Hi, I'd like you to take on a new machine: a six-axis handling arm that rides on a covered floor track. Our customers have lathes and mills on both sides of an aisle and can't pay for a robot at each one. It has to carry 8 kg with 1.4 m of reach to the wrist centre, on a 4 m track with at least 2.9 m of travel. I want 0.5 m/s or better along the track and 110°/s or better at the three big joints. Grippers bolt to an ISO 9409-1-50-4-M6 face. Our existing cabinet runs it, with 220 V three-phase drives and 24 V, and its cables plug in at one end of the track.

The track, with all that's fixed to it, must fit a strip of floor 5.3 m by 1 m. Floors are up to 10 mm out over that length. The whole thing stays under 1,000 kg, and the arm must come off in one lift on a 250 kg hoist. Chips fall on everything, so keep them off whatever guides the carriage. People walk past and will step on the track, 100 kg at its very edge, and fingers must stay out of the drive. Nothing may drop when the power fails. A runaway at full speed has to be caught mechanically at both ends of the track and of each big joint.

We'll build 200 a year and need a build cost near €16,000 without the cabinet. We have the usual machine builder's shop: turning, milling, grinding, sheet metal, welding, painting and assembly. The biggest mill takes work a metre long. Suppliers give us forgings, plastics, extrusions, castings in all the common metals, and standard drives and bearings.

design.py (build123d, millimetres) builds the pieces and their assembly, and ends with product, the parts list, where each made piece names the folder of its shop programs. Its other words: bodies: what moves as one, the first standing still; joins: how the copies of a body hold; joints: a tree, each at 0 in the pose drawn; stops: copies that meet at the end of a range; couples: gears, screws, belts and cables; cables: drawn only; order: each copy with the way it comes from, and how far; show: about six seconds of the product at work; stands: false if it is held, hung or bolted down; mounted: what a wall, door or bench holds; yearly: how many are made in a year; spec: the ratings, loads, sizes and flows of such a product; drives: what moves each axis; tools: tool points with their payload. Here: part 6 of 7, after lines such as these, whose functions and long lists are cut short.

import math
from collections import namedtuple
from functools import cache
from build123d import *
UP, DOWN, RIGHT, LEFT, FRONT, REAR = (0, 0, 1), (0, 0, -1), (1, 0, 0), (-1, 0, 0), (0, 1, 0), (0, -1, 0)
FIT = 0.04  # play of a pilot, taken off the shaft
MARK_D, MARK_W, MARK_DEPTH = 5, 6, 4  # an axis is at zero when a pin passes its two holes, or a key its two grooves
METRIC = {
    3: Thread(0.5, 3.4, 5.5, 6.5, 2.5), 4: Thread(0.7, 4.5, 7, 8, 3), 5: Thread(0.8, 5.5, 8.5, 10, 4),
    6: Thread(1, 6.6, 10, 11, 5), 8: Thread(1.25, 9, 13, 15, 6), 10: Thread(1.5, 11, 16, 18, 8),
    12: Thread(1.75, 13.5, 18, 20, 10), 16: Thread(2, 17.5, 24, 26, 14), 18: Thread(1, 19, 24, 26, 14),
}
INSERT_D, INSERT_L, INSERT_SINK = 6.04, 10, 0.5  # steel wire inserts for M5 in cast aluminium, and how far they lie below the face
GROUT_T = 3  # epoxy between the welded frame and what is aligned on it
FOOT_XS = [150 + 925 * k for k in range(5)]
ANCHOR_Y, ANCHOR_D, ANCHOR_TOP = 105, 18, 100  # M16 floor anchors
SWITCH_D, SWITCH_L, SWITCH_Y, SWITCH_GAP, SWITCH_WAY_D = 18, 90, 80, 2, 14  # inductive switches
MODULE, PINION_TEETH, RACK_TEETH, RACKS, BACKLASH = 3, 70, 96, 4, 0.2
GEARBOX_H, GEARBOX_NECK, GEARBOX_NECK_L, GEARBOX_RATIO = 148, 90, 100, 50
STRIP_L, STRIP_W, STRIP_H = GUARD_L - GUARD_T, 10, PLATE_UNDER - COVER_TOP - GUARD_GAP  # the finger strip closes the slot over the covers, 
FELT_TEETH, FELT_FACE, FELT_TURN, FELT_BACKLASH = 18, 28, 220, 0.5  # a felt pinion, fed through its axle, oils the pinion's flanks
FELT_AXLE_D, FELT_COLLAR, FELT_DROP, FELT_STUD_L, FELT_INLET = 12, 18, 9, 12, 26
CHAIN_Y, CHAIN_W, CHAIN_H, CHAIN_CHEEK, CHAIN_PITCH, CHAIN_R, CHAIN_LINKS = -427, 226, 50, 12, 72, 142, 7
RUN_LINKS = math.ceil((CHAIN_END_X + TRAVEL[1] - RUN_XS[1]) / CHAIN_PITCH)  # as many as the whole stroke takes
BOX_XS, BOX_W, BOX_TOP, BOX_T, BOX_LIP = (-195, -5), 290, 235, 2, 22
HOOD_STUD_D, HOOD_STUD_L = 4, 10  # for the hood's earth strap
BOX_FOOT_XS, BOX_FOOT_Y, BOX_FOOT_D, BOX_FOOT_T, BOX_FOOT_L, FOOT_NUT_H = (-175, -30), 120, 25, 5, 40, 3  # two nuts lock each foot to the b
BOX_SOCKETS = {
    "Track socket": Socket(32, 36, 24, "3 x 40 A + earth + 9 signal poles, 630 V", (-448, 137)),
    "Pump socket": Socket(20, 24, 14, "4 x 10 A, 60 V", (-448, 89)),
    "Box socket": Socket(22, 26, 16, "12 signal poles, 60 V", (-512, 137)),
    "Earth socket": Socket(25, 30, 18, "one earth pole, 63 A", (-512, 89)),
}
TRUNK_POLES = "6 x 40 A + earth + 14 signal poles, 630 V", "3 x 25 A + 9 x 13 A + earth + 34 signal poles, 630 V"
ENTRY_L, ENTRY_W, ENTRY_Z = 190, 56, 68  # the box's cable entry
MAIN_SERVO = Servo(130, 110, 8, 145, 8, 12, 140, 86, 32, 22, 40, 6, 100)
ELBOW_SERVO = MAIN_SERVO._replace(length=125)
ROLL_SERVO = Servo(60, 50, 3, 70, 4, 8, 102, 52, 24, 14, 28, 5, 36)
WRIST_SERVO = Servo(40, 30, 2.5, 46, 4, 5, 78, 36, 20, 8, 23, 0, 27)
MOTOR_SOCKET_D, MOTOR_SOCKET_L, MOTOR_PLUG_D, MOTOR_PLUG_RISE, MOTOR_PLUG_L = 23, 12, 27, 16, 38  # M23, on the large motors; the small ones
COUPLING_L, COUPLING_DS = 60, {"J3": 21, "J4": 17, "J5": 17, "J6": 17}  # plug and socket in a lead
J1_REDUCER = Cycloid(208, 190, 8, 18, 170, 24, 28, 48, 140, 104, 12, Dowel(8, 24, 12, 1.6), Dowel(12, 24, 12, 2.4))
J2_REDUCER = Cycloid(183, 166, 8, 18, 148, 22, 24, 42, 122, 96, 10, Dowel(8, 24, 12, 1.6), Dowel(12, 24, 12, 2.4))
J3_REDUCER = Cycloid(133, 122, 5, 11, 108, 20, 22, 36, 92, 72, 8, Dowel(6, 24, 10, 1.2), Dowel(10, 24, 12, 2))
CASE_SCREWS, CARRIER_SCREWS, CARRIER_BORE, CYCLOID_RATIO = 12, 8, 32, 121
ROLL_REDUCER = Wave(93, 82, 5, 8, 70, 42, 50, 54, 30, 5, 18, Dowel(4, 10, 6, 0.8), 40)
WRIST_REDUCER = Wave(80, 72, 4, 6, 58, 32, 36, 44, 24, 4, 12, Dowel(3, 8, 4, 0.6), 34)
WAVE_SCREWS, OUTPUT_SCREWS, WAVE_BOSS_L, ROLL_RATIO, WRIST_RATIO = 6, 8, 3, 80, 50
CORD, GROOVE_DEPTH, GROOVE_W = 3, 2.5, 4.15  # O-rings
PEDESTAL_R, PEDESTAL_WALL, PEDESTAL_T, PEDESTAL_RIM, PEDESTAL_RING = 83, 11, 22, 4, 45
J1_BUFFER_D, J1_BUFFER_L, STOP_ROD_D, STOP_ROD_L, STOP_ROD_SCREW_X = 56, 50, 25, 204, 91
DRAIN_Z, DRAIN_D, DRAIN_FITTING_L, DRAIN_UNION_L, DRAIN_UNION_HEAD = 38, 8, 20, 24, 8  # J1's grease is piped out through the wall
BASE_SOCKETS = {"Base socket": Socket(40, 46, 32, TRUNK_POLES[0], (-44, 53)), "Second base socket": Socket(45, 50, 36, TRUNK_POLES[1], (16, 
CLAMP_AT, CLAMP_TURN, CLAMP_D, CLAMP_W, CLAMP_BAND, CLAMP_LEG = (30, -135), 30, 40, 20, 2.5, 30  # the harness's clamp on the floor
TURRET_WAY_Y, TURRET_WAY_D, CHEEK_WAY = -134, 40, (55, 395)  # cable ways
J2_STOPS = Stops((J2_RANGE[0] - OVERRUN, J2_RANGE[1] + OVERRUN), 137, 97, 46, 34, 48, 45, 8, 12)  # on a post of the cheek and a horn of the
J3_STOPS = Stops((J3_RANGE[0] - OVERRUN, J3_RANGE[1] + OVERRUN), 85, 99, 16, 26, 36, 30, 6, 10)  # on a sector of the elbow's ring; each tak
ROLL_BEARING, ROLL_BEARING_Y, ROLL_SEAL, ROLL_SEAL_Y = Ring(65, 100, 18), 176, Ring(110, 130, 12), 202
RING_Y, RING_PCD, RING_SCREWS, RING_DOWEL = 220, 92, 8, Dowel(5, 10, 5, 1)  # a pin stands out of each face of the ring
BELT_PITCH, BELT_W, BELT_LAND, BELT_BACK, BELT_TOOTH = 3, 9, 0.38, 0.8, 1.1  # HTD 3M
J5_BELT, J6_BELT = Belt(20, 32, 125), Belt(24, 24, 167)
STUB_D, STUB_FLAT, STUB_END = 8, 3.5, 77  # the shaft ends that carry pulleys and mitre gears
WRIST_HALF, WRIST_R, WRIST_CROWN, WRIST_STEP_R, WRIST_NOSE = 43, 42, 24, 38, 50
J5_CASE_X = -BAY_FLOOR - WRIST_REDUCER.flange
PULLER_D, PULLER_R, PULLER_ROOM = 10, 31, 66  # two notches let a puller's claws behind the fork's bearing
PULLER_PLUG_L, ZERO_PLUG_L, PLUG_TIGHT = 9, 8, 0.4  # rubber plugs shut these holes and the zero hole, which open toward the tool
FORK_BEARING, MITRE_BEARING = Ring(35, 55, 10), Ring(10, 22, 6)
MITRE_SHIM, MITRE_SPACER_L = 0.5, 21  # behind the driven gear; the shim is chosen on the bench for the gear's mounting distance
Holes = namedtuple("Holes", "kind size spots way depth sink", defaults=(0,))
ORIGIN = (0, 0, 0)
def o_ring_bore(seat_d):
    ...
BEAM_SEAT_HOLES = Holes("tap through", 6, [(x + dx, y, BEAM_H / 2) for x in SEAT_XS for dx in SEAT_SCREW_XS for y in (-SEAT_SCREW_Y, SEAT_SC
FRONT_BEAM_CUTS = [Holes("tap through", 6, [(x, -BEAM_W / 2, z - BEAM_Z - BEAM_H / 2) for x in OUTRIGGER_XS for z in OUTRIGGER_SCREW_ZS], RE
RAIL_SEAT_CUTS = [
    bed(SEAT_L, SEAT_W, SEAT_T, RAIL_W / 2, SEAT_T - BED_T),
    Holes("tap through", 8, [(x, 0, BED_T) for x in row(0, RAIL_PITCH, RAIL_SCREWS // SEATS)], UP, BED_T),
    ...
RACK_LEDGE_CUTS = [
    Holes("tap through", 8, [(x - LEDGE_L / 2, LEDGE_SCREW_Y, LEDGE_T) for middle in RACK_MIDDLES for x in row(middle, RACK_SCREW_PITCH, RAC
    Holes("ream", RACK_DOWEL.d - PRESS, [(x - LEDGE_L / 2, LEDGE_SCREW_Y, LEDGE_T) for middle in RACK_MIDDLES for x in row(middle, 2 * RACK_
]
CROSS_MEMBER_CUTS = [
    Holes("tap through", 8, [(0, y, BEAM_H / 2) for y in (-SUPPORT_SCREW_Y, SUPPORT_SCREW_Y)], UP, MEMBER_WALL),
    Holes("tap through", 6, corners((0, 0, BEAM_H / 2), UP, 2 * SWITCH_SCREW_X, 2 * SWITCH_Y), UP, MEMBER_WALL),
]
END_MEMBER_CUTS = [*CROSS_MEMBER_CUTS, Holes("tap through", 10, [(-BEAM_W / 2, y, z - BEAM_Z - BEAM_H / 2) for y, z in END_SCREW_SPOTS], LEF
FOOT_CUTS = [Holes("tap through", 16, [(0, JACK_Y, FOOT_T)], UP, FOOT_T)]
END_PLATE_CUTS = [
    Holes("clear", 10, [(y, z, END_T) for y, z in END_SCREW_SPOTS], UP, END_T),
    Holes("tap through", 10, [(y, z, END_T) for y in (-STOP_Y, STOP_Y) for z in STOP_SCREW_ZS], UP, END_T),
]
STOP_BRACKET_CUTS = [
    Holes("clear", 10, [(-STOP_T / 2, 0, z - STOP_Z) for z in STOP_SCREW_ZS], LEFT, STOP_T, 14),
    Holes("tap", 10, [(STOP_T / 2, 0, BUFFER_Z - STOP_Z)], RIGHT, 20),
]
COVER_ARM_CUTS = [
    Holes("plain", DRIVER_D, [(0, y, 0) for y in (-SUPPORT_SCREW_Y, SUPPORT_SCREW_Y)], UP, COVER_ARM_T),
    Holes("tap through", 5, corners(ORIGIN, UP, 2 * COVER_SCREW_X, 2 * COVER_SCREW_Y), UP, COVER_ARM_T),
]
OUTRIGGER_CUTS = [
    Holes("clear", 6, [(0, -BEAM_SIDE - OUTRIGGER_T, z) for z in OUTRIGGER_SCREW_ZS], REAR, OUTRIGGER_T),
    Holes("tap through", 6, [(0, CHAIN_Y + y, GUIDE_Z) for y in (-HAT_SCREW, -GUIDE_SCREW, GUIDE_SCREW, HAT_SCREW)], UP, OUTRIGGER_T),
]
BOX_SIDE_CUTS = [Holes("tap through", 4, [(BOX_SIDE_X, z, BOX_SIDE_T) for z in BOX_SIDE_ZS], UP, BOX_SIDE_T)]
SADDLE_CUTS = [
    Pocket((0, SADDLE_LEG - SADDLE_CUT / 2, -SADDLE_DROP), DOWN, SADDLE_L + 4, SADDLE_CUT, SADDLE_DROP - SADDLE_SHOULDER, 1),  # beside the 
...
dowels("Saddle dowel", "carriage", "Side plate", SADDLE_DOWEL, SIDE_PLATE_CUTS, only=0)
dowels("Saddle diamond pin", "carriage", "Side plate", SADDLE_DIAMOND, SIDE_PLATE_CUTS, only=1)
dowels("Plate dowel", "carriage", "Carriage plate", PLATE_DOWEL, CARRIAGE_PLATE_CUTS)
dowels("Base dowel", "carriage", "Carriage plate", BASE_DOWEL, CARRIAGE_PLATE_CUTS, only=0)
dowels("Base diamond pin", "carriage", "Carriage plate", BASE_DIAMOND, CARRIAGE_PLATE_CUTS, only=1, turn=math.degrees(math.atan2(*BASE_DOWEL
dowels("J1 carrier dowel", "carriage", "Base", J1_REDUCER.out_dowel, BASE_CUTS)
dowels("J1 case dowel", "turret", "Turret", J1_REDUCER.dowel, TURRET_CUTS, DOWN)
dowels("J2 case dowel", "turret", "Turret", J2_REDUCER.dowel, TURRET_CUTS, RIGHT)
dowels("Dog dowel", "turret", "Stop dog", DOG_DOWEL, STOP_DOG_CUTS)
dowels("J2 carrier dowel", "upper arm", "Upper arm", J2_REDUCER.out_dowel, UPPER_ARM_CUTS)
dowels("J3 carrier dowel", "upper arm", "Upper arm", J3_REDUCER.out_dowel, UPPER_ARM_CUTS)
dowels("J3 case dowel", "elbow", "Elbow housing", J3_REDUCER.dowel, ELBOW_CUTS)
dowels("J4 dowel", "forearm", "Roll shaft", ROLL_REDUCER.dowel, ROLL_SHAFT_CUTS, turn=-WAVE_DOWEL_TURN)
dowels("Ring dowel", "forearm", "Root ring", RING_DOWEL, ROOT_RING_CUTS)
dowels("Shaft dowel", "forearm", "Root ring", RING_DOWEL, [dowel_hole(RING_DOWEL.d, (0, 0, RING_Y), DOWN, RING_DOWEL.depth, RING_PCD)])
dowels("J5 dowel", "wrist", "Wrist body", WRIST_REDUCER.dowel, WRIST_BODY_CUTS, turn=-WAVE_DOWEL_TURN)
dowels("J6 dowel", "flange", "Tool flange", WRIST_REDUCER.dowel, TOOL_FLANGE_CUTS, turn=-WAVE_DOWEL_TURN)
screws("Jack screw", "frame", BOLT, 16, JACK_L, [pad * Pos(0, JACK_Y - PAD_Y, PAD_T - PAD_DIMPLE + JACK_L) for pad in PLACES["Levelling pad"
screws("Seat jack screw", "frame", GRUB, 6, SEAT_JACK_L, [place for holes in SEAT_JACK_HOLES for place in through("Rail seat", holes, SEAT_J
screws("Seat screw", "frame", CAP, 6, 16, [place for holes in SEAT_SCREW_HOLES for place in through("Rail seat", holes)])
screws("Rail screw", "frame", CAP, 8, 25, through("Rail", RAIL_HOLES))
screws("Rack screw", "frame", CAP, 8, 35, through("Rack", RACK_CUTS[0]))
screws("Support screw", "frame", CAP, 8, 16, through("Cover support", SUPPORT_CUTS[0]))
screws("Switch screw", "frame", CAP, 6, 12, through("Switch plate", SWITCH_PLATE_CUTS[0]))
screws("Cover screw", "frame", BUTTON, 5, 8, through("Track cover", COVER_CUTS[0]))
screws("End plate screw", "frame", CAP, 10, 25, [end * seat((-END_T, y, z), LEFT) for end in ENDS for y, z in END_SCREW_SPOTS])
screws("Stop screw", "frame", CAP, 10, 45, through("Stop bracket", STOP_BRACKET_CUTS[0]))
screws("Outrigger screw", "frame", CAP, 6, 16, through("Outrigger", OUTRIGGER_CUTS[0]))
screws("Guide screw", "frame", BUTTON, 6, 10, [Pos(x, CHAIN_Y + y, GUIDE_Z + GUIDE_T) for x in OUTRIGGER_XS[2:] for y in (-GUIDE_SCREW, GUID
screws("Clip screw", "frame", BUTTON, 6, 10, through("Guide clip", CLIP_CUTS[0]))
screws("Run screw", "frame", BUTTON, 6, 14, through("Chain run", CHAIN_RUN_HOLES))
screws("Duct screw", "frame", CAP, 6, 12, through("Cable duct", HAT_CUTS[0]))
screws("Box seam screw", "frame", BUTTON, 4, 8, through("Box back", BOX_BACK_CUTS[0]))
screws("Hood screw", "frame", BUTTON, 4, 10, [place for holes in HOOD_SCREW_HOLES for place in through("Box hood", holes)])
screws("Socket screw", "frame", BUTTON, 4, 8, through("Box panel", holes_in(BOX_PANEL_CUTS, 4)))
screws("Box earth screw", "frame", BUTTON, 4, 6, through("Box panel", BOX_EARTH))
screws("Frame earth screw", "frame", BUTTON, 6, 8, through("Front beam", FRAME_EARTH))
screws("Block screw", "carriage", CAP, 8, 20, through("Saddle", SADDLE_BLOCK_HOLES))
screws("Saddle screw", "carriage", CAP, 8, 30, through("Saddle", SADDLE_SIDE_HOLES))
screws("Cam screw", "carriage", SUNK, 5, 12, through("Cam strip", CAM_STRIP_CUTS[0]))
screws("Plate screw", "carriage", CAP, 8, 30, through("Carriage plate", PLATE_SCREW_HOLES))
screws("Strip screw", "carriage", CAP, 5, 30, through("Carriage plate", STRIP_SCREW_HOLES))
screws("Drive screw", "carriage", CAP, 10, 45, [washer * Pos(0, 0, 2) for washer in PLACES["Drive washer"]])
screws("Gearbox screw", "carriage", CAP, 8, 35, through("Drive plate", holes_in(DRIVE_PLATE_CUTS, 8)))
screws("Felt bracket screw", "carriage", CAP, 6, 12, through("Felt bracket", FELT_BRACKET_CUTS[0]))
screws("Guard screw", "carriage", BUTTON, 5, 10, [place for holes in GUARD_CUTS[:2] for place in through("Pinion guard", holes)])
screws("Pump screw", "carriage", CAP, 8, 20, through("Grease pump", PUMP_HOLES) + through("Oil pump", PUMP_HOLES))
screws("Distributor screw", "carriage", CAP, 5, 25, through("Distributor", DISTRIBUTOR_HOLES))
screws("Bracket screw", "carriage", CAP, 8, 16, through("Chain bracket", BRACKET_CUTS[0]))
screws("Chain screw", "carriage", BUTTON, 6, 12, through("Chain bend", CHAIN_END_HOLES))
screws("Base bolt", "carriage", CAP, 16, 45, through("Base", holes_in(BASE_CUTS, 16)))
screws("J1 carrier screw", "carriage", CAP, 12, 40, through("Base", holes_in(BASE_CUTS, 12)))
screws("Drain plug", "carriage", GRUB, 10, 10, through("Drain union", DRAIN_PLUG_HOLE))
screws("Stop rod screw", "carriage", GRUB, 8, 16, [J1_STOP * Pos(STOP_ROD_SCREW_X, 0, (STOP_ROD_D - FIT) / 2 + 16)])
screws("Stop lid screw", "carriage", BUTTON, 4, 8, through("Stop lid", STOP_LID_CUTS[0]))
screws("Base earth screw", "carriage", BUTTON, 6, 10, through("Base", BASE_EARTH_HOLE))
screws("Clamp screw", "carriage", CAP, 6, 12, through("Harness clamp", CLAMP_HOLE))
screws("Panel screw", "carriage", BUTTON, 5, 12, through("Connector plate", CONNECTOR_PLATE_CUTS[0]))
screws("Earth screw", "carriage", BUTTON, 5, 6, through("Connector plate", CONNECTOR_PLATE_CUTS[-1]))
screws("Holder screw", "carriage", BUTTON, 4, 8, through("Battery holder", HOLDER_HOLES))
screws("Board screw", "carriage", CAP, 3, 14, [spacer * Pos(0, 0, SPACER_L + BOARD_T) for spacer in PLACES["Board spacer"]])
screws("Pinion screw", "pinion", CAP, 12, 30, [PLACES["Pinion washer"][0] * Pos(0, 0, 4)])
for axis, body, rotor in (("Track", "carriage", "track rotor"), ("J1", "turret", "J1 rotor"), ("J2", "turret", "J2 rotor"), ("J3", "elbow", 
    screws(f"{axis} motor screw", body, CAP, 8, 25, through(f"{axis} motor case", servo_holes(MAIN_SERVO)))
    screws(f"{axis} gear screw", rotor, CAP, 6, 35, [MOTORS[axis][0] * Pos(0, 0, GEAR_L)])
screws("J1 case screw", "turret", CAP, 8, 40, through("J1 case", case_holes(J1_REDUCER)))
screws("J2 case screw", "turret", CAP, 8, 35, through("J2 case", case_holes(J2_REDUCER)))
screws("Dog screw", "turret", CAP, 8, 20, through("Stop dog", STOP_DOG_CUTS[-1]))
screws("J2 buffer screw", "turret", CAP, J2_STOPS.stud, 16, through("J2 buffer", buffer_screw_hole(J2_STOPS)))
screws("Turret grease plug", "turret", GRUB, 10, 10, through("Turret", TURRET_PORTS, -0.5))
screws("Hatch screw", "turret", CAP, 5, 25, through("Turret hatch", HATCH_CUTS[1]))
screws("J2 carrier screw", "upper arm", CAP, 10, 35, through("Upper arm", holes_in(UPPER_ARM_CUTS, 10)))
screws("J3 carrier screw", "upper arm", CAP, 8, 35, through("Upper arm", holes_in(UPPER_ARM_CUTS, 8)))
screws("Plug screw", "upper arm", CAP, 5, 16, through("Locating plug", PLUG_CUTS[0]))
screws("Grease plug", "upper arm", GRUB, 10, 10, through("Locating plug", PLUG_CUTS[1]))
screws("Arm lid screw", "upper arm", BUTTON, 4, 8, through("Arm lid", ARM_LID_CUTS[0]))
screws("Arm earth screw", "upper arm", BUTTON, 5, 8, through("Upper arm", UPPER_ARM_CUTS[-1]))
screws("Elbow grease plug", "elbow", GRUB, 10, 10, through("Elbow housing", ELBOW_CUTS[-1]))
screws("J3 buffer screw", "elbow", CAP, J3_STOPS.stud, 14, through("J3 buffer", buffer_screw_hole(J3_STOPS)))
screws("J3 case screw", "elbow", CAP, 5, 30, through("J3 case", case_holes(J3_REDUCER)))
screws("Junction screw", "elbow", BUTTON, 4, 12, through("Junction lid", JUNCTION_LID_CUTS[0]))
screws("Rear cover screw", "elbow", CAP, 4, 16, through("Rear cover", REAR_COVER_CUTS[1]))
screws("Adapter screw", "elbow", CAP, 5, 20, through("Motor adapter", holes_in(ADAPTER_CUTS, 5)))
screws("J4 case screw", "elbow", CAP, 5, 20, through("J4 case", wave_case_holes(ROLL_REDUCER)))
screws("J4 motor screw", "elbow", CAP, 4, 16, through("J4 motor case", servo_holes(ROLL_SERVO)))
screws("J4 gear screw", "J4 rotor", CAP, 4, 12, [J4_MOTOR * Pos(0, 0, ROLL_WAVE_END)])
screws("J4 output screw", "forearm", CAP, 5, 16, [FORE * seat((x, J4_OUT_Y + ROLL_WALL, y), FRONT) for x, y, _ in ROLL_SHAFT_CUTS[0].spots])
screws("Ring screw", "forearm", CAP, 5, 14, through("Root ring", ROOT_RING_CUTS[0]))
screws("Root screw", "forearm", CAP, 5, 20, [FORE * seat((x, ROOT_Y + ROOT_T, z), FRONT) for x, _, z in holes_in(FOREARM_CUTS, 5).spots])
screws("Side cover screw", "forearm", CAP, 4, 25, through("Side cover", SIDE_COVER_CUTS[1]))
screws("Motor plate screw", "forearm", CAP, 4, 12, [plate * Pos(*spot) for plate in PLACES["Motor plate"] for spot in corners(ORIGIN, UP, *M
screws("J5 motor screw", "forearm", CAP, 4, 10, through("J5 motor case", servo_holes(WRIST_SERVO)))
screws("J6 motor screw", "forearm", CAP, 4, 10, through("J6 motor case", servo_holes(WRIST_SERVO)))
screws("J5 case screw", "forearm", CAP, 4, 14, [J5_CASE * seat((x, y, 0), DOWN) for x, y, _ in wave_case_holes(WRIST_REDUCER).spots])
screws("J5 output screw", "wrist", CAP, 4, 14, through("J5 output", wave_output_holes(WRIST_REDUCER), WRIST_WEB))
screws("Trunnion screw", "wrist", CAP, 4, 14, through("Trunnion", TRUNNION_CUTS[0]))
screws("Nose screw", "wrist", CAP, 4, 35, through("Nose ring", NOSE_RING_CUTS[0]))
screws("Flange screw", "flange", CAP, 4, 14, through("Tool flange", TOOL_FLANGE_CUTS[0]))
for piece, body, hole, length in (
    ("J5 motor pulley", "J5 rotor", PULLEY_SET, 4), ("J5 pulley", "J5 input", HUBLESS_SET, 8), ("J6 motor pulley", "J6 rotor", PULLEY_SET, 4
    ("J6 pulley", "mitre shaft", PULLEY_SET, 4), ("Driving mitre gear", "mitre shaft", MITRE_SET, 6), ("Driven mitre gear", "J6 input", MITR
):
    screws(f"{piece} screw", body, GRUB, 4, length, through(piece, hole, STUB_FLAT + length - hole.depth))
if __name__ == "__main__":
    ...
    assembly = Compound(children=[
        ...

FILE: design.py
        PLACES["J1 gear screw"][0] * make_screw(*SCREWS["J1 gear screw"]),  # J1 gear screw-1
        PLACES["J2 motor rotor"][0] * make_servo_rotor(MAIN_SERVO),  # J2 motor rotor-1
        PLACES["J2 motor key"][0] * make_servo_key(MAIN_SERVO),  # J2 motor key-1
        PLACES["J2 input gear"][0] * make_input_gear(),  # J2 input gear-1
        PLACES["J2 gear screw"][0] * make_screw(*SCREWS["J2 gear screw"]),  # J2 gear screw-1
        PLACES["Upper arm"][0] * make_upper_arm(),  # Upper arm-1
        PLACES["J2 carrier"][0] * make_cycloid_carrier(J2_REDUCER),  # J2 carrier-1
        PLACES["J3 carrier"][0] * make_cycloid_carrier(J3_REDUCER),  # J3 carrier-1
        *[place * make_locating_plug() for place in PLACES["Locating plug"]],  # Locating plug
        *[place * make_o_ring(CARRIER_BORE) for place in PLACES["Plug ring"]],  # Plug ring
        PLACES["Arm lid"][0] * make_arm_lid(),  # Arm lid-1
        PLACES["Shoulder bush"][0] * make_cable_grip(*GRIPS["Shoulder bush"]),  # Shoulder bush-1
        PLACES["Elbow bush"][0] * make_cable_grip(*GRIPS["Elbow bush"]),  # Elbow bush-1
        PLACES["J2 carrier dowel"][0] * make_diamond_pin(J2_REDUCER.out_dowel),  # J2 carrier dowel-1
        PLACES["J3 carrier dowel"][0] * make_diamond_pin(J3_REDUCER.out_dowel),  # J3 carrier dowel-1
        *[place * make_screw(*SCREWS["J2 carrier screw"]) for place in PLACES["J2 carrier screw"]],  # J2 carrier screw
        *[place * make_screw(*SCREWS["J3 carrier screw"]) for place in PLACES["J3 carrier screw"]],  # J3 carrier screw
        *[place * make_screw(*SCREWS["Plug screw"]) for place in PLACES["Plug screw"]],  # Plug screw
        *[place * make_screw(*SCREWS["Grease plug"]) for place in PLACES["Grease plug"]],  # Grease plug
        *[place * make_screw(*SCREWS["Arm lid screw"]) for place in PLACES["Arm lid screw"]],  # Arm lid screw
        PLACES["Arm earth screw"][0] * make_screw(*SCREWS["Arm earth screw"]),  # Arm earth screw-1
        PLACES["Elbow housing"][0] * make_elbow_housing(),  # Elbow housing-1
        PLACES["J3 case"][0] * make_cycloid_case(J3_REDUCER),  # J3 case-1
        *[place * make_ring(INSERT_D, 5, INSERT_L) for place in PLACES["Thread insert"]],  # Thread insert
        PLACES["J3 case ring"][0] * make_o_ring(J3_REDUCER.spigot),  # J3 case ring-1
        PLACES["J3 case dowel"][0] * make_diamond_pin(J3_REDUCER.dowel),  # J3 case dowel-1
        PLACES["J3 motor case"][0] * make_servo_case(ELBOW_SERVO),  # J3 motor case-1
        PLACES["J3 motor stator"][0] * make_servo_stator(ELBOW_SERVO),  # J3 motor stator-1
        PLACES["J3 motor brake"][0] * make_servo_brake(ELBOW_SERVO),  # J3 motor brake-1
        PLACES["J3 motor encoder"][0] * make_servo_encoder(ELBOW_SERVO),  # J3 motor encoder-1
        PLACES["J3 motor ring"][0] * make_o_ring(ELBOW_SERVO.pilot),  # J3 motor ring-1
        PLACES["J3 motor plug"][0] * make_motor_plug(),  # J3 motor plug-1
        PLACES["Junction lid"][0] * make_junction_lid(),  # Junction lid-1
        PLACES["Junction bush"][0] * make_cable_grip(*GRIPS["Junction bush"]),  # Junction bush-1
        PLACES["J3 bush"][0] * make_cable_grip(*GRIPS["J3 bush"]),  # J3 bush-1
        PLACES["Motor lead bush"][0] * make_cable_grip(*GRIPS["Motor lead bush"]),  # Motor lead bush-1
        PLACES["Coil bush"][0] * make_cable_grip(*GRIPS["Coil bush"]),  # Coil bush-1
        *[place * make_block_buffer(J3_STOPS) for place in PLACES["J3 buffer"]],  # J3 buffer
        *[place * make_screw(*SCREWS["J3 buffer screw"]) for place in PLACES["J3 buffer screw"]],  # J3 buffer screw
        PLACES["J3 coupling"][0] * make_coupling("J3"),  # J3 coupling-1
        PLACES["J4 coupling"][0] * make_coupling("J4"),  # J4 coupling-1
        PLACES["J5 coupling"][0] * make_coupling("J5"),  # J5 coupling-1
        PLACES["J6 coupling"][0] * make_coupling("J6"),  # J6 coupling-1
        PLACES["Junction pad"][0] * make_junction_pad(),  # Junction pad-1
        PLACES["Rear cover"][0] * make_rear_cover(),  # Rear cover-1
        PLACES["Motor adapter"][0] * make_motor_adapter(),  # Motor adapter-1
        PLACES["J4 case"][0] * make_wave_case(ROLL_REDUCER, 46),  # J4 case-1
        PLACES["J4 motor case"][0] * make_servo_case(ROLL_SERVO),  # J4 motor case-1
        PLACES["J4 motor stator"][0] * make_servo_stator(ROLL_SERVO),  # J4 motor stator-1
        PLACES["J4 motor brake"][0] * make_servo_brake(ROLL_SERVO),  # J4 motor brake-1
        PLACES["J4 motor encoder"][0] * make_servo_encoder(ROLL_SERVO),  # J4 motor encoder-1
        PLACES["Roll bearing outer"][0] * make_outer_ring(ROLL_BEARING),  # Roll bearing outer-1
        PLACES["Roll seal"][0] * make_lip_seal(),  # Roll seal-1
        *[place * make_screw(*SCREWS["J3 motor screw"]) for place in PLACES["J3 motor screw"]],  # J3 motor screw
        PLACES["Elbow grease plug"][0] * make_screw(*SCREWS["Elbow grease plug"]),  # Elbow grease plug-1
        *[place * make_screw(*SCREWS["J3 case screw"]) for place in PLACES["J3 case screw"]],  # J3 case screw
        *[place * make_screw(*SCREWS["Junction screw"]) for place in PLACES["Junction screw"]],  # Junction screw
        *[place * make_screw(*SCREWS["Rear cover screw"]) for place in PLACES["Rear cover screw"]],  # Rear cover screw
        *[place * make_screw(*SCREWS["Adapter screw"]) for place in PLACES["Adapter screw"]],  # Adapter screw
        *[place * make_screw(*SCREWS["J4 case screw"]) for place in PLACES["J4 case screw"]],  # J4 case screw
        *[place * make_screw(*SCREWS["J4 motor screw"]) for place in PLACES["J4 motor screw"]],  # J4 motor screw
        PLACES["J3 motor rotor"][0] * make_servo_rotor(ELBOW_SERVO),  # J3 motor rotor-1
        PLACES["J3 motor key"][0] * make_servo_key(ELBOW_SERVO),  # J3 motor key-1
        PLACES["J3 input gear"][0] * make_input_gear(),  # J3 input gear-1
        PLACES["J3 gear screw"][0] * make_screw(*SCREWS["J3 gear screw"]),  # J3 gear screw-1
        PLACES["J4 motor rotor"][0] * make_servo_rotor(ROLL_SERVO),  # J4 motor rotor-1
        PLACES["J4 motor key"][0] * make_servo_key(ROLL_SERVO),  # J4 motor key-1
        PLACES["J4 wave generator"][0] * make_roll_wave_generator(),  # J4 wave generator-1
        PLACES["J4 gear screw"][0] * make_screw(*SCREWS["J4 gear screw"]),  # J4 gear screw-1
        PLACES["Forearm"][0] * make_forearm(),  # Forearm-1
        PLACES["J4 output"][0] * make_wave_output(ROLL_REDUCER),  # J4 output-1
        PLACES["Roll shaft"][0] * make_roll_shaft(),  # Roll shaft-1
        PLACES["Roll bush"][0] * make_cable_grip(*GRIPS["Roll bush"]),  # Roll bush-1
        PLACES["J4 dowel"][0] * make_diamond_pin(ROLL_REDUCER.dowel),  # J4 dowel-1
        PLACES["Ring dowel"][0] * make_diamond_pin(RING_DOWEL),  # Ring dowel-1
        PLACES["Shaft dowel"][0] * make_diamond_pin(RING_DOWEL),  # Shaft dowel-1
        PLACES["J5 neck coupling"][0] * make_coupling("J5"),  # J5 neck coupling-1
        PLACES["J6 neck coupling"][0] * make_coupling("J6"),  # J6 neck coupling-1
        PLACES["Neck pad"][0] * make_neck_pad(),  # Neck pad-1
        PLACES["Root ring"][0] * make_root_ring(),  # Root ring-1
        PLACES["Roll bearing inner"][0] * make_inner_ring(ROLL_BEARING),  # Roll bearing inner-1
        *[place * make_side_cover() for place in PLACES["Side cover"]],  # Side cover
        *[place * make_cover_gasket() for place in PLACES["Cover gasket"]],  # Cover gasket
        *[place * make_puller_plug() for place in PLACES["Puller plug"]],  # Puller plug
        PLACES["Zero plug"][0] * make_zero_plug(),  # Zero plug-1
        *[place * make_motor_plate() for place in PLACES["Motor plate"]],  # Motor plate
        PLACES["J5 motor case"][0] * make_servo_case(WRIST_SERVO),  # J5 motor case-1
        PLACES["J5 motor stator"][0] * make_servo_stator(WRIST_SERVO),  # J5 motor stator-1
        PLACES["J5 motor brake"][0] * make_servo_brake(WRIST_SERVO),  # J5 motor brake-1
        PLACES["J5 motor encoder"][0] * make_servo_encoder(WRIST_SERVO),  # J5 motor encoder-1
        PLACES["J6 motor case"][0] * make_servo_case(WRIST_SERVO),  # J6 motor case-1
        PLACES["J6 motor stator"][0] * make_servo_stator(WRIST_SERVO),  # J6 motor stator-1
        PLACES["J6 motor brake"][0] * make_servo_brake(WRIST_SERVO),  # J6 motor brake-1
        PLACES["J6 motor encoder"][0] * make_servo_encoder(WRIST_SERVO),  # J6 motor encoder-1
        PLACES["J5 belt"][0] * make_belt(J5_BELT),  # J5 belt-1
        PLACES["J6 belt"][0] * make_belt(J6_BELT),  # J6 belt-1
        PLACES["J5 case"][0] * make_wave_case(WRIST_REDUCER, 14.1),  # J5 case-1
        PLACES["Fork circlip"][0] * make_fork_circlip(),  # Fork circlip-1
        PLACES["Fork bearing outer"][0] * make_outer_ring(FORK_BEARING),  # Fork bearing outer-1
        *[place * make_screw(*SCREWS["J4 output screw"]) for place in PLACES["J4 output screw"]],  # J4 output screw
        *[place * make_screw(*SCREWS["Ring screw"]) for place in PLACES["Ring screw"]],  # Ring screw
        *[place * make_screw(*SCREWS["Root screw"]) for place in PLACES["Root screw"]],  # Root screw
        *[place * make_screw(*SCREWS["Side cover screw"]) for place in PLACES["Side cover screw"]],  # Side cover screw
        *[place * make_screw(*SCREWS["Motor plate screw"]) for place in PLACES["Motor plate screw"]],  # Motor plate screw
        *[place * make_screw(*SCREWS["J5 motor screw"]) for place in PLACES["J5 motor screw"]],  # J5 motor screw
        *[place * make_screw(*SCREWS["J6 motor screw"]) for place in PLACES["J6 motor screw"]],  # J6 motor screw
        *[place * make_screw(*SCREWS["J5 case screw"]) for place in PLACES["J5 case screw"]],  # J5 case screw
        PLACES["J5 motor rotor"][0] * make_servo_rotor(WRIST_SERVO),  # J5 motor rotor-1
        PLACES["J5 motor pulley"][0] * make_pulley(J5_BELT.motor, groove_turn(J5_BELT, False)),  # J5 motor pulley-1
        PLACES["J5 motor pulley screw"][0] * make_screw(*SCREWS["J5 motor pulley screw"]),  # J5 motor pulley screw-1
        PLACES["J5 wave generator"][0] * make_wrist_wave_generator(STUB_END + J5_CASE_X),  # J5 wave generator-1
        PLACES["J5 pulley"][0] * make_pulley(J5_BELT.driven, groove_turn(J5_BELT, True), hub=False),  # J5 pulley-1
        PLACES["J5 pulley screw"][0] * make_screw(*SCREWS["J5 pulley screw"]),  # J5 pulley screw-1
        PLACES["J6 motor rotor"][0] * make_servo_rotor(WRIST_SERVO),  # J6 motor rotor-1
        PLACES["J6 motor pulley"][0] * make_pulley(J6_BELT.motor, groove_turn(J6_BELT, False)),  # J6 motor pulley-1
        PLACES["J6 motor pulley screw"][0] * make_screw(*SCREWS["J6 motor pulley screw"]),  # J6 motor pulley screw-1
        PLACES["Wrist body"][0] * make_wrist_body(),  # Wrist body-1
        PLACES["J5 dowel"][0] * make_diamond_pin(WRIST_REDUCER.dowel),  # J5 dowel-1
        PLACES["J5 output"][0] * make_wave_output(WRIST_REDUCER),  # J5 output-1
        PLACES["Trunnion"][0] * make_trunnion(),  # Trunnion-1

        PLACES["Fork bearing inner"][0] * make_inner_ring(FORK_BEARING),  # Fork bearing inner-1
        *[place * make_outer_ring(MITRE_BEARING) for place in PLACES["Mitre bearing outer"]],  # Mitre bearing outer
        PLACES["J6 case"][0] * make_wave_case(WRIST_REDUCER, 14.1),  # J6 case-1
        PLACES["Nose ring"][0] * make_nose_ring(),  # Nose ring-1
        *[place * make_screw(*SCREWS["J5 output screw"]) for place in PLACES["J5 output screw"]],  # J5 output screw
        *[place * make_screw(*SCREWS["Trunnion screw"]) for place in PLACES["Trunnion screw"]],  # Trunnion screw
        *[place * make_screw(*SCREWS["Nose screw"]) for place in PLACES["Nose screw"]],  # Nose screw
        PLACES["Mitre shaft"][0] * make_mitre_shaft(),  # Mitre shaft-1
        *[place * make_inner_ring(MITRE_BEARING) for place in PLACES["Mitre bearing inner"]],  # Mitre bearing inner
        PLACES["Circlip"][0] * make_circlip(),  # Circlip-1
        PLACES["Driving mitre gear"][0] * make_mitre_gear(),  # Driving mitre gear-1
        PLACES["J6 pulley"][0] * make_pulley(J6_BELT.driven, groove_turn(J6_BELT, True) - MITRE_TURN),  # J6 pulley-1
        PLACES["J6 pulley screw"][0] * make_screw(*SCREWS["J6 pulley screw"]),  # J6 pulley screw-1
        PLACES["Driving mitre gear screw"][0] * make_screw(*SCREWS["Driving mitre gear screw"]),  # Driving mitre gear screw-1
        PLACES["J6 wave generator"][0] * make_wrist_wave_generator(WRIST_NOSE - MITRE_SHAFT_START),  # J6 wave generator-1
        PLACES["Driven mitre gear"][0] * make_mitre_gear(),  # Driven mitre gear-1
        PLACES["Mitre shim"][0] * make_ring(14, STUB_D, MITRE_SHIM),  # Mitre shim-1
        PLACES["Mitre spacer"][0] * make_ring(12, STUB_D + 0.1, MITRE_SPACER_L),  # Mitre spacer-1
        PLACES["Driven mitre gear screw"][0] * make_screw(*SCREWS["Driven mitre gear screw"]),  # Driven mitre gear screw-1
        PLACES["J6 output"][0] * make_wave_output(WRIST_REDUCER),  # J6 output-1
        PLACES["Tool flange"][0] * make_tool_flange(),  # Tool flange-1
        PLACES["J6 dowel"][0] * make_diamond_pin(WRIST_REDUCER.dowel),  # J6 dowel-1
        *[place * make_screw(*SCREWS["Flange screw"]) for place in PLACES["Flange screw"]],  # Flange screw
    ])


# ---------------------------------------------------------------- Product

ORANGE, KHAKI, TEAL, PINK, GREEN = "#ff8000 paint", "#b4b078 paint", "#00bebe paint", "#c08084 paint", "#84d486 paint"
SLATE, BLACK, PALE = "#48464c paint", "#242226 paint", "#ddd6d0 paint"
S235, S355, DC01, C45, IRON, A356, ALUMINIUM = "mild steel S235", "structural steel S355", "steel DC01", "steel C45", "ductile iron", "aluminium A356", "aluminium 6061-T6"
FOAM, NBR = "foam", "rubber NBR"


def thread(male, size, pitch, start, end):
    return {"male": male, "d": size, "pitch": pitch, "from": list(start), "to": list(end)}


def tapped(cuts):
    return [thread(False, cut.size, METRIC[cut.size].pitch, spot, [v - w * cut.depth for v, w in zip(spot, cut.way)])
            for cut in cuts if isinstance(cut, Holes) and cut.kind.startswith("tap") for spot in cut.spots]


def made(name, material, finish, cuts=(), **more):
    return {name: {"folder": name.lower().replace(" ", "_"), "material": material, "finish": finish, "threads": tapped(cuts), **more}}


def bought(name, sold_as, material, finish, grams, threads=(), **more):
    return {name: {"bought": sold_as, "material": material, "finish": finish, "grams": grams, "threads": list(threads), **more}}


def o_ring(name, seat_d):
    return {name: {"bought": f"ORING {o_ring_bore(seat_d):g}x{CORD}"}}


def locating_pin(name, dowel):
    if not dowel.land:
        return {name: {"bought": f"ISO2338 {dowel.d}x{dowel.length}"}}
    sold_as = f"diamond dowel pin {dowel.d} x {dowel.length}, hardened, shank ground to m6, head {dowel.d - FIT:g} across its lands"
    return bought(name, sold_as, "steel", "bright steel", round(0.005 * dowel.d ** 2 * dowel.length, 1))


def servo(axis, rating, grams):
    size = MOTORS[axis][1]
    seal = "oil seal, " * (size != WRIST_SERVO)  # a shaft that stands in a reducer's grease is sealed, to keep the brake dry
    sold_as = f"AC servo motor {rating}, with {seal}24 V brake and absolute encoder"
    face, nut = servo_socket(size), thread(False, MOTOR_SOCKET_D, 1, (0, 0, -MOTOR_PLUG_THREAD), ORIGIN)
    return {
        **bought(f"{axis} motor case", sold_as, "aluminium", "#202022 paint", round(0.33 * grams), [thread(True, MOTOR_SOCKET_D, 1, face, (-size.side / 2, *face[1:]))] * has_socket(size)),
        **bought(f"{axis} motor stator", sold_as, "steel", "copper", round(0.33 * grams)),
        **bought(f"{axis} motor rotor", sold_as, "steel", "bright steel", round(0.2 * grams), tapped(shaft_end(size))),
        **bought(f"{axis} motor brake", sold_as, "steel", "zinc steel", round(0.12 * grams)),
        **bought(f"{axis} motor encoder", sold_as, "PBT-GF30", "green plastic", round(0.02 * grams)),
        **(bought(f"{axis} motor key", f"parallel key DIN 6885 A {size.key} x {size.key} x {key_seat(size)[2]}", C45, "bright steel", round(0.0073 * size.key ** 2 * key_seat(size)[2], 1)) if size.key else {}),
        **(o_ring(f"{axis} motor ring", size.pilot) if f"{axis} motor ring" in PLACES else {}),
        **(bought(f"{axis} motor plug", "right-angle hybrid plug M23, keyed, 3 x 30 A + earth + 9 signal poles, 630 V", "zinc", "blackened steel", 110, [nut]) if has_socket(size) else {}),
    }


def cycloid(axis, reducer, rating, grams):
    sold_as = f"cycloidal reducer {rating} N m, {CYCLOID_RATIO} to 1, with main bearings and oil seal"
    return {
        **bought(f"{axis} case", sold_as, "alloy steel", "blackened steel", round(0.42 * grams)),
        **bought(f"{axis} carrier", sold_as, "alloy steel", "bright steel", round(0.58 * grams) - 200, tapped([carrier_holes(reducer)])),
        **bought(f"{axis} input gear", sold_as, "alloy steel", "bright steel", 200),
        **o_ring(f"{axis} case ring", reducer.spigot),
    }


def strain_wave(axis, reducer, rating, grams):
    sold_as = f"strain wave reducer, {rating}, with crossed roller bearing"
    return {
        **bought(f"{axis} case", sold_as, "alloy steel", "grey steel", round(0.55 * grams)),
        **bought(f"{axis} output", sold_as, "alloy steel", "bright steel", round(0.3 * grams), tapped([wave_output_holes(reducer)])),
        **bought(f"{axis} wave generator", sold_as, "alloy steel", "bright steel", round(0.15 * grams)),
    }


def bearing(name, number, ring, grams):
    sold_as = f"ball bearing {number}-2RS C3, {ring.bore} x {ring.outside} x {ring.width}"
    return {**bought(f"{name} inner", sold_as, "bearing steel", "bright steel", round(0.35 * grams)), **bought(f"{name} outer", sold_as, "bearing steel", "bright steel", round(0.65 * grams))}


def pulley(name, teeth, hole):
    return bought(name, f"timing pulley HTD 3M, {teeth} teeth, 9 mm belt, bore 8", "aluminium 6061", "aluminium", round(0.6 * teeth), tapped([hole]))


def belt(name, size):
    return bought(name, f"timing belt HTD 3M, 9 wide, endless, {BELT_PITCH * size.teeth} long", "rubber", "black rubber", round(0.06 * size.teeth), flexible=True)


def socket_parts(name, size):
    threads = [thread(True, size.d, 1, ORIGIN, (0, 0, -SOCKET_L)), thread(False, size.plug, 1, (0, 0, SOCKET_RIM), (0, 0, -10))]
    return {
        **bought(name, f"circular panel socket M{size.d}, keyed, {size.poles}", "zinc", "blackened steel", round(0.09 * size.d ** 2), threads),
        **bought(f"{name} nut", f"panel nut M{size.d} x 1", "brass", "nickel", round(0.4 * size.d), [thread(False, size.d, 1, ORIGIN, (0, 0, 4))]),
    }


def base_plug(name, size):
    return bought(name, f"circular cable plug with cable clamp, keyed, {size.poles}", "zinc", "blackened steel", 5 * size.d, [thread(True, size.plug, 1, ORIGIN, (0, 0, -10))])


def cable_grip(name, hole, length, ways):
    return bought(name, f"split cable grommet with strain relief for a {hole} mm hole, {length} long, {len(ways)}-way", "rubber", "black rubber", round(0.0008 * hole ** 2 * length))


def coupling(name, axis):
    d = COUPLING_DS[axis]
    return bought(name, f"in-line hybrid plug and socket, coding {axis}, 3 x {20 if axis == 'J3' else 10} A + earth + 9 signal poles, 630 V", "zinc", "blackened steel", round(0.15 * d ** 2))


def arm_buffer(name, stops, joules, grams):
    sold_as = f"polyurethane block buffer {stops.buffer_w} x {stops.buffer_d} x {stops.buffer_l} on a steel foot, {joules} J"
    return bought(name, sold_as, "rubber", "black rubber", grams)


def merged(lists):
    return {name: piece for pieces in lists for name, piece in pieces.items()}


CHAIN = f"cable chain 200 x 34, bend radius {CHAIN_R}, {RUN_LINKS + CHAIN_LINKS} links of {CHAIN_PITCH}, with end brackets and strain relief"
RAILS, GEARBOX = "profile rail 30 with two blocks, 3960 long, 38.7 kN", f"planetary gearbox 130, {GEARBOX_RATIO} to 1, 320 N m, with long output bearing"
RACK_SET = f"rack and pinion set, module {MODULE}, {PINION_TEETH} teeth, induction hardened and ground"
GROUT = f"steel-filled epoxy bedding putty, spread {GROUT_T} thick"
GREASE_SET, OIL_SET = "electric grease pump with 2 l tank, 24 V 30 W", "electric oil pump with 0.8 l tank, 24 V 20 W"
FELT_SET = f"felt lubricating pinion, module {MODULE}, {FELT_TEETH} teeth, on a hollow axle with M10 stud and push-in fitting for 4 mm hose"
MAIN_RATING, WRIST_RATING = "130 flange, 2 kW, 6.4 N m, 3000 rpm, 220 V 10 A", "40 flange, 100 W, 0.32 N m, 6000 rpm, 220 V 1.1 A"
PIN_THREADS = [thread(True, PIN_STUD, 1.5, (0, 0, ZERO_PIN.grooves[0][0]), (0, 0, ZERO_PIN.start))]
PIECES = {
    **made("Rear beam", S235, KHAKI, [BEAM_SEAT_HOLES]),
    **made("Front beam", S235, KHAKI, FRONT_BEAM_CUTS),
    **made("Cross member", S235, KHAKI, CROSS_MEMBER_CUTS),
    **made("End member", S235, KHAKI, END_MEMBER_CUTS),
    **made("Rail seat", S235, KHAKI, RAIL_SEAT_CUTS),
    **made("Rack ledge", S235, KHAKI, RACK_LEDGE_CUTS),
    **made("Foot", S235, "#dcd888 paint", FOOT_CUTS),
    **made("Gusset", S235, KHAKI),
    **made("Levelling pad", S235, "#8c5054 paint"),
    **made("Cover support", S355, "zinc steel"),
    **made("Cover arm", S355, "zinc steel", COVER_ARM_CUTS),
    **made("Switch plate", S235, "zinc steel"),
    **made("Track cover", S355, "#e86c00 paint"),
    **made("End plate", S235, "#e86c00 paint", END_PLATE_CUTS),
    **made("Stop bracket", S235, "#444080 paint", STOP_BRACKET_CUTS),
    **made("Outrigger", S355, TEAL, OUTRIGGER_CUTS),
    **made("Chain guide", S235, BLACK),
    **made("Guide clip", S235, "#109010 paint"),
    **made("Box panel", DC01, GREEN),
    **made("Box back", DC01, GREEN),
    **made("Box hood", DC01, GREEN),
    **made("Box side", DC01, GREEN, BOX_SIDE_CUTS),
    **made("Box gasket", FOAM, "dark grey plastic"),
    **made("Cable duct", S235, "#10d010 paint"),
    **made("Saddle", S235, PINK, SADDLE_CUTS),
    **made("Side plate", S235, PINK, SIDE_PLATE_CUTS),
    **made("Cam strip", S235, "zinc steel"),
    **made("Carriage plate", S235, PALE, CARRIAGE_PLATE_CUTS),
    **made("Drive plate", S235, "#d80808 paint", DRIVE_PLATE_CUTS),
    **made("Felt bracket", S235, "zinc steel"),
    **made("Pinion guard", DC01, "#a85400 paint"),
    **made("Guard floor", DC01, "#a85400 paint"),
    **made("Guard lid", DC01, "#a85400 paint"),
    **made("Finger strip", S235, "zinc steel", FINGER_STRIP_CUTS),
    **made("Chain bracket", S235, TEAL, BRACKET_CUTS),
    **made("Zero pin", C45, "#a01010 paint", threads=PIN_THREADS),
    **made("Base", IRON, SLATE, BASE_CUTS),
    **made("Stop block", C45, "blackened steel"),
    **made("Stop lid", DC01, SLATE),
    **made("Connector plate", S235, SLATE, CONNECTOR_PLATE_CUTS),
    **made("Battery board", "FR4", "green plastic"),
    **made("Turret", IRON, ORANGE, TURRET_CUTS),
    **made("Stop dog", C45, "blackened steel"),
    **made("Turret hatch", ALUMINIUM, ORANGE),
    **made("Upper arm", IRON, ORANGE, UPPER_ARM_CUTS),
    **made("Arm lid", DC01, ORANGE),
    **made("Locating plug", C45, "blackened steel", PLUG_CUTS),
    **made("Elbow housing", A356, ORANGE, ELBOW_CUTS),
    **made("Junction lid", "aluminium 5052-H32", ORANGE),
    **made("Junction pad", FOAM, "dark grey plastic"),
    **made("Neck pad", FOAM, "dark grey plastic"),
    **made("Rear cover", A356, ORANGE),
    **made("Motor adapter", ALUMINIUM, "aluminium", ADAPTER_CUTS),
    **made("Roll shaft", C45, "bright steel", ROLL_SHAFT_CUTS),
    **made("Root ring", ALUMINIUM, ORANGE, ROOT_RING_CUTS),
    **made("Forearm", A356, ORANGE, FOREARM_CUTS),
    **made("Side cover", A356, ORANGE),
    **made("Cover gasket", NBR, "black rubber"),
    **made("Motor plate", S235, "zinc steel", MOTOR_PLATE_CUTS),
    **made("Wrist body", ALUMINIUM, "#a4a4a8 paint", WRIST_BODY_CUTS),
    **made("Trunnion", C45, "bright steel"),
    **made("Mitre shaft", C45, "bright steel"),
    **made("Nose ring", ALUMINIUM, "#88888c paint"),
    **made("Tool flange", C45, "blackened steel", TOOL_FLANGE_CUTS),
    **bought("Rail", RAILS, "bearing steel", "ground steel", 17700),
    **bought("Rail block", RAILS, "bearing steel", "ground steel", 880, tapped(BLOCK_CUTS)),
    **bought("Seat grout", GROUT, "epoxy", "dark grey plastic", 240),
    **bought("Rack grout", GROUT, "epoxy", "dark grey plastic", 90),
    **bought("Rack", RACK_SET, C45, "blackened steel", 5600),
    **bought("Pinion", RACK_SET, C45, "blackened steel", 9400),
    **bought("Buffer", "polyurethane buffer 40 x 50, M10 stud", "rubber", "#d4d010 plastic", 85, [thread(True, 10, 1.5, ORIGIN, (0, 0, -BUFFER_STUD))]),
    **bought("Limit switch", "inductive proximity switch M18, 24 V 10 mA, normally closed", "brass", "nickel", 70, [thread(True, SWITCH_D, 1, ORIGIN, (0, 0, -SWITCH_L))]),
    **bought("Switch nut", "panel nut M18 x 1", "brass", "nickel", 8, [thread(False, SWITCH_D, 1, ORIGIN, (0, 0, 4))]),
    **bought("Chain run", CHAIN, "PA6-GF30", "#e0e0e0 plastic", 4800),
    **bought("Chain bend", CHAIN, "PA6-GF30", "#9ca4b0 plastic", 1200),
    **merged(bought(name, f"heavy-duty modular panel socket, coding {coding}, {poles}", "aluminium", "#406848 paint", 260, tapped(OBLONG_CUTS)) for name, coding, poles in zip(OBLONGS, "AB", TRUNK_POLES)),
    **merged(socket_parts(*socket) for socket in (BOX_SOCKETS | BASE_SOCKETS).items()),
    **merged(base_plug(*plug) for plug in BASE_PLUGS.items()),
    **merged(coupling(f"{axis} coupling", axis) for axis in COUPLINGS),
    **merged(coupling(f"{axis} neck coupling", axis) for axis in NECK_COUPLINGS),
    **merged(cable_grip(name, *sizes) for name, sizes in GRIPS.items()),
    **arm_buffer("J2 buffer", J2_STOPS, 200, 130),
    **arm_buffer("J3 buffer", J3_STOPS, 70, 60),
    **bought("J1 buffer", f"cellular polyurethane ring buffer {J1_BUFFER_D} x {STOP_ROD_D} x {J1_BUFFER_L}, 250 J", "rubber", "black rubber", 65),
    **bought("Stop rod", f"hardened shaft {STOP_ROD_D} f7, cut {STOP_ROD_L} long", "hardened shaft steel", "ground steel", 780),
    **bought("Floor anchor", "bonded floor anchor M16, class 8.8, set 125 deep", "steel", "zinc steel", 160, [thread(True, 16, 2, (0, 0, ANCHOR_TOP), ORIGIN)]),
    **bought("Box foot", f"adjustable foot M6 x {BOX_FOOT_L}, {BOX_FOOT_D} across", "steel", "zinc steel", 28, [thread(True, 6, 1, (0, 0, BOX_FOOT_T + BOX_FOOT_L), (0, 0, BOX_FOOT_T))]),

    **bought("Drain fitting", f"straight push-in fitting M10 for {DRAIN_D} mm hose", "brass", "nickel", 28, [thread(True, 10, 1.5, ORIGIN, (0, 0, DRAIN_FITTING.start))]),
    **bought("Drain union", f"bulkhead push-in fitting M16 for {DRAIN_D} mm hose, M10 inside", "brass", "nickel", 48, [thread(True, 16, 2, ORIGIN, (0, 0, -DRAIN_UNION_L / 2)), *tapped([DRAIN_PLUG_HOLE])]),
    **bought("Gearbox case", GEARBOX, "alloy steel", "#8ca0a8 paint", 9500, tapped(GEARBOX_CUTS)),
    **bought("Gearbox output", GEARBOX, "alloy steel", "bright steel", 5300, tapped(GEARBOX_OUTPUT_CUTS)),
    **bought("Gearbox sun", GEARBOX, "alloy steel", "bright steel", 200),
    **bought("Pinion key", "parallel key DIN 6885 A 12 x 8 x 56", C45, "bright steel", 40),
    **bought("Pinion washer", "shaft end washer 13 x 52 x 4", "steel", "zinc steel", 62),
    **bought("Grease pump", GREASE_SET, "aluminium", "#4c8450 paint", 1700),
    **bought("Grease tank", GREASE_SET, "PC", "#dcdc80 plastic", 380),
    **bought("Oil pump", OIL_SET, "aluminium", "#4c8450 paint", 1200),
    **bought("Oil tank", OIL_SET, "PC", "#dcdc80 plastic", 230),
    **bought("Felt axle", FELT_SET, "steel", "zinc steel", 60, [thread(True, 10, 1.5, (0, 0, FELT_STUD_L), ORIGIN)]),
    **bought("Felt pinion", FELT_SET, "felt", "#d8d0b8 plastic", 25),
    **bought("Distributor", "progressive lubricant distributor, one inlet and four metered outlets", "brass", "#58a058 paint", 330),
    **bought("Battery holder", "holder for six AA-size cells, with a lead for each", "PP", "black plastic", 35),
    **bought("Cell", "lithium cell ER14505, 3.6 V 2.4 Ah", "steel", "#6040a0 plastic", 18),
    **bought("Board spacer", "spacer sleeve 3.2 x 6 x 8", "PA6", "white plastic", 0.2),
    **bought("Thread insert", f"steel wire thread insert M5, {INSERT_L} long", "steel", "bright steel", 0.5, [thread(False, 5, METRIC[5].pitch, (0, 0, INSERT_L), ORIGIN)]),
    **bought("Roll seal", "shaft seal 110 x 130 x 12", "rubber NBR", "black rubber", 65),
    **bought("Circlip", "external circlip DIN 471 10 x 1", "spring steel", "blackened steel", 0.4, flexible=True),
    **bought("Fork circlip", "internal circlip DIN 472 55 x 2", "spring steel", "blackened steel", 10, flexible=True),
    **bought("Lead bush", f"cable grommet for a {SWITCH_WAY_D} mm hole", "rubber", "black rubber", 0.8),
    **bought("Puller plug", f"rubber plug for a {PULLER_D} mm hole, {PULLER_PLUG_L} long", NBR, "black rubber", 1),
    **bought("Zero plug", f"rubber plug with head for a {MARK_D} mm hole", NBR, "black rubber", 0.4),
    **bought("Harness grip", f"split cable grommet with strain relief for a {TURRET_WAY_D} mm hole, seven ways", "rubber", "black rubber", 14),
    **bought("Cable entry", f"split cable grommet with strain relief for a {ENTRY_L} x {ENTRY_W} cut-out, six ways", "rubber", "black rubber", 170),
    **bought("Harness clamp", f"cushioned cable clamp {CLAMP_D} mm, band {CLAMP_W} wide, M6", "steel", "zinc steel", 22),
    **bought("Driving mitre gear", "mitre gear, module 1.5, 20 teeth, hardened, bore 8", C45, "bright steel", 38, tapped([MITRE_SET])),
    **bought("Driven mitre gear", "mitre gear, module 1.5, 20 teeth, hardened, bore 8", C45, "bright steel", 38, tapped([MITRE_SET])),
    **bought("Mitre shim", f"shim ring DIN 988 {STUB_D} x 14 x {MITRE_SHIM}", "steel", "bright steel", 0.4),
    **bought("Mitre spacer", f"spacer sleeve {STUB_D + 0.1} x 12 x {MITRE_SPACER_L}", "steel", "bright steel", 10),
    "Jack nut": {"bought": "ISO4032 M16"},
    "Anchor nut": {"bought": "ISO4032 M16"},
    "Anchor washer": {"bought": "ISO7089 M16"},
    "Clinch nut": {"bought": "CLINCH M4"},
    "Hood stud": {"bought": f"STUD M{HOOD_STUD_D}x{HOOD_STUD_L}"},
    "Hood earth nut": {"bought": "ISO4032 M4"},
    "Felt axle nut": {"bought": "ISO4035 M10"},
    "Foot nut": {"bought": "ISO4035 M6"},
    "Drive washer": {"bought": "ISO7089 M10"},
    **merged(locating_pin(name, dowel) for name, (_, dowel) in DOWELS.items()),
    **o_ring("Plug ring", CARRIER_BORE),
    **o_ring("Pedestal ring", PEDESTAL_RING),
    **servo("Track", MAIN_RATING, 8000),
    **servo("J1", MAIN_RATING, 8000),
    **servo("J2", MAIN_RATING, 8000),
    **servo("J3", "130 flange, 1 kW, 3.2 N m, 3000 rpm, 220 V 5.5 A", 6200),
    **servo("J4", "60 flange, 400 W, 1.27 N m, 5000 rpm, 220 V 2.8 A", 1600),
    **servo("J5", WRIST_RATING, 550),
    **servo("J6", WRIST_RATING, 550),
    **cycloid("J1", J1_REDUCER, 1000, 13000),
    **cycloid("J2", J2_REDUCER, 600, 8000),
    **cycloid("J3", J3_REDUCER, 245, 3800),
    **strain_wave("J4", ROLL_REDUCER, f"size 20, {ROLL_RATIO} to 1, 34 N m", 980),
    **strain_wave("J5", WRIST_REDUCER, f"size 17, {WRIST_RATIO} to 1, 16 N m, short input shaft", 620),
    **strain_wave("J6", WRIST_REDUCER, f"size 17, {WRIST_RATIO} to 1, 16 N m, long input shaft", 630),
    **bearing("Roll bearing", 6013, ROLL_BEARING, 440),
    **bearing("Fork bearing", 6907, FORK_BEARING, 75),
    **bearing("Mitre bearing", 6900, MITRE_BEARING, 10),
    **pulley("J5 motor pulley", J5_BELT.motor, PULLEY_SET),
    **pulley("J5 pulley", J5_BELT.driven, HUBLESS_SET),
    **pulley("J6 motor pulley", J6_BELT.motor, PULLEY_SET),
    **pulley("J6 pulley", J6_BELT.driven, PULLEY_SET),
    **belt("J5 belt", J5_BELT),
    **belt("J6 belt", J6_BELT),
    **{name: {"bought": f"{standard} M{size}x{length}"} for name, (standard, size, length) in SCREWS.items()},
}


def copies(*names):
    """All copies of these pieces; a name with a number is that one copy."""
    return [copy for name in names for copy in ([f"{name}-{k + 1}" for k in range(len(PLACES[name]))] if name in PLACES else [name])]


def point(place, at=ORIGIN):
    return [round(v, 3) for v in (place * Pos(*at)).position]


def heading(place, way=UP):
    return [round(a - b, 6) for a, b in zip((place * Pos(*way)).position, place.position)]


def hinge(name, on, moves, place, way=UP, **more):
    return {"name": name, "type": "hinge", "on": on, "moves": moves, "at": point(place), "axis": heading(place, way), **more}


def drive(joint, axis, rated, peak, speed, **more):
    return {"joint": joint, "by": [f"{axis} motor stator-1", f"{axis} motor rotor-1"], "rated": rated, "peak": peak, "speed": speed, "brake": True, **more}


def geared(follows, joint, ratio, fast, slow):
    return {"follows": follows, "drive": joint, "ratio": ratio, "between": [f"{fast}-1", f"{slow}-1"], "unit": True}


def put(way, travel, *names, **more):
    return {"put": copies(*names), "from": list(way), "travel": travel, **more}


def moved(path, *names):
    return {"put": copies(*names), "path": path}


def first(*names):
    return {"put": copies(*names)}


def group(name, *steps):
    return {"group": name, "steps": [step for item in steps for step in (item if isinstance(item, list) else [item])]}


def along_axis(*names, back=False, travel=None):
    """Steps that bring each copy in along its own z, as a screw goes in; those that point one way go together."""
    steps = []
    for name in names:
        ways = {}
        for copy, place in zip(copies(name), PLACES[name]):
            ways.setdefault(tuple(round(v, 5) + 0.0 for v in heading(place, DOWN if back else UP)), []).append(copy)
        steps += [put(way, travel or SCREWS[name][2] + 10, *some) for way, some in ways.items()]
    return steps


def motor_parts(axis):
    return [f"{axis} motor {part}" for part in ("case", "stator", "rotor", "brake", "encoder")]


def geared_motor(axis, gear, path=None):
    """A motor takes its key, gear and O-ring on the bench, and goes in along its shaft."""
    motor = MOTORS[axis][0]
    ring = [put(heading(motor), 70, f"{axis} motor ring")] if f"{axis} motor ring" in PLACES else []
    return [
        group(f"{axis} motor", first(*motor_parts(axis)), ring, put(heading(motor, RIGHT), 20, f"{axis} motor key"), put(heading(motor), 50, gear), along_axis(f"{axis} gear screw")),
        moved(path, f"@{axis} motor") if path else put(heading(motor, DOWN), 220, f"@{axis} motor"),
        *along_axis(f"{axis} motor screw"),
        *(along_axis(f"{axis} motor plug", travel=80) if has_socket(MOTORS[axis][1]) else []),
    ]


def reducer_in(axis, way):
    return [
        put(way, 60, f"{axis} case dowel"),
        group(f"{axis} reducer", first(f"{axis} case", f"{axis} carrier"), put([-v for v in way], 30, f"{axis} case ring")),
        put(way, 100, f"@{axis} reducer"),
        *along_axis(f"{axis} case screw"),
    ]


def with_dowel(name, *pins):
    """A piece takes its dowels on the bench."""
    return group(name, first(DOWELS[pins[0]][0]), along_axis(*pins, travel=30))


def by_arm_window(bush, rise):
    return moved([heading(UPPER, (0, 0, rise)), (60, 0, 0)], bush)


def belt_motor(axis, plate, way):
    return [
        group(f"{axis} motor", first(*motor_parts(axis)), put(way, 30, plate), along_axis(f"{axis} motor screw"), put(way, 30, f"{axis} motor pulley"), along_axis(f"{axis} motor pulley screw")),
        put(way, 130, f"@{axis} motor"),
    ]


NOSE_WAY, FEET_BEHIND = heading(NOSE), len(FOOT_XS)
PANEL_NUTS, BACK_NUTS = copies("Clinch nut")[:-2], copies("Clinch nut")[-2:]
ORDER = group(
    "all",
    first("Levelling pad"),
    group(
        "frame",
        first("Rear beam"),
        put(REAR, 100, "Cross member", "End member"),
        put(REAR, 100, "Front beam"),
        put(DOWN, 50, "Foot"),
        put(FRONT, 120, *copies("Gusset")[:2 * FEET_BEHIND]),
        put(REAR, 120, *copies("Gusset")[2 * FEET_BEHIND:]),
        put(REAR, 80, "Rack ledge"),
        along_axis("Jack screw", travel=200),
        put(DOWN, 40, "Jack nut"),
    ),
    put(UP, 100, "@frame"),
    put(UP, 200, "Floor anchor"),
    put(UP, 80, "Anchor washer"),
    put(UP, 80, "Anchor nut"),
    put(UP, 20, "Seat grout"),
    put(UP, 50, "Rail seat"),
    along_axis("Seat jack screw", "Seat screw"),
    put(UP, 50, "Rail"),
    along_axis("Rail screw"),
    put(LEFT, 1850, "Rail block"),
    put(UP, 20, "Rack grout"),
    put(UP, 50, "Rack"),
    along_axis("Rack screw"),
    put(UP, 50, "Rack dowel"),
    put(UP, 20, "Switch plate"),
    along_axis("Switch screw", "Frame earth screw"),
    put(UP, 20, *copies("Switch nut")[:len(SWITCHES)]),
    put(UP, 40, "Limit switch"),
    put(DOWN, 30, *copies("Switch nut")[len(SWITCHES):]),
    put(REAR, 100, "Outrigger"),
    along_axis("Outrigger screw"),
    put(UP, 70, "Chain guide"),
    along_axis("Guide screw"),
    put(UP, 70, "Guide clip"),
    along_axis("Clip screw"),
    group(
        "box",
        first("Box panel"),
        [put(heading(place), 8, nut) for nut, place in zip(PANEL_NUTS, BOX_NUTS)],
        group("back", first("Box back"), put(DOWN, 8, *BACK_NUTS)),
        put(RIGHT, 80, "@back"),
        along_axis("Box seam screw"),
        put(FRONT, 20, "Box side-1"),
        put(REAR, 20, "Box side-2"),
        group("box feet", first("Box foot"), put(UP, 40, *copies("Foot nut")[:len(BOX_FEET)])),
        put(DOWN, 50, "@box feet"),
        [moved([(0, 0, 40), (aside, 0, 0), (0, 0, BOX_TOP)], *copies("Foot nut")[k:k + 2]) for k, aside in ((4, 60), (6, -60))],
        along_axis("Box earth screw"),
        moved([(-60, 0, 0), (0, 0, BOX_TOP)], "Cable entry"),
        put(RIGHT, 30, "Lead bush"),
        moved([(60, 0, 0), (0, 0, BOX_TOP)], *OBLONGS),
        along_axis("Socket screw"),
        put(LEFT, 40, *SOCKETS),
        moved([(60, 0, 0), (0, 0, BOX_TOP)], *[f"{name} nut" for name in SOCKETS]),
        group("hood", first("Box hood"), put(UP, 20, "Hood stud"), put(DOWN, BOX_TOP, "Hood earth nut", "Box gasket")),
        put(UP, 240, "@hood"),
        along_axis("Hood screw"),
    ),
    put(UP, 100, "@box"),
    put(UP, 120, "Cable duct"),
    along_axis("Duct screw"),
    group("brackets", first("Saddle"), with_dowel("side plates", "Saddle dowel", "Saddle diamond pin"), put(UP, 40, "@side plates"), along_axis("Saddle screw")),
    put(UP, 100, "@brackets"),
    along_axis("Block screw"),
    put(UP, 30, "Cam strip"),
    along_axis("Cam screw"),
    group("supports", first("Cover support"), put(UP, 20, "Cover arm")),
    put(UP, 120, "@supports"),
    along_axis("Support screw", travel=110),
    put(UP, 120, "Track cover"),
    along_axis("Cover screw"),
    put(LEFT, 40, "End plate-1"),
    put(RIGHT, 40, "End plate-2"),
    along_axis("End plate screw"),
    put(LEFT, 40, *copies("Stop bracket")[:2]),
    put(RIGHT, 40, *copies("Stop bracket")[2:]),
    along_axis("Stop screw"),
    along_axis("Buffer", travel=30),
    group(
        "carriage",
        first("Carriage plate"),
        along_axis("Plate dowel", travel=30),
        put(UP, 30, "Grease pump", "Grease tank"),
        put(UP, 30, "Oil pump", "Oil tank"),
        along_axis("Pump screw"),
        group(
            "track drive",
            first("Drive plate"),
            put(UP, 200, "Gearbox case", "Gearbox output"),
            along_axis("Gearbox screw"),
            group("felt pinion", first("Felt bracket"), put(DOWN, 40, "Felt axle", "Felt pinion"), put(UP, 30, "Felt axle nut")),
            put(DOWN, 60, "@felt pinion"),
            along_axis("Felt bracket screw"),
            put(heading(OUTPUT, RIGHT), 20, "Pinion key"),
            put(DOWN, 80, "Pinion"),
            put(DOWN, 20, "Pinion washer"),
            along_axis("Pinion screw"),
        ),
        put(DOWN, 170, "@track drive"),
        put(UP, 20, "Drive washer"),
        along_axis("Drive screw"),
    ),
    moved([(0, 0, 7), (0, -15, 0), (0, 0, 250)], "@carriage"),
    along_axis("Plate screw"),
    moved([(0, 0, -2), (-STRIP_L - 20, 0, 0)], "Finger strip"),
    along_axis("Strip screw"),
    geared_motor("Track", "Gearbox sun"),
    group("guard", first("Pinion guard"), put(DOWN, 20, "Guard floor"), put(UP, 20, "Guard lid")),
    put(REAR, 250, "@guard"),
    along_axis("Guard screw"),
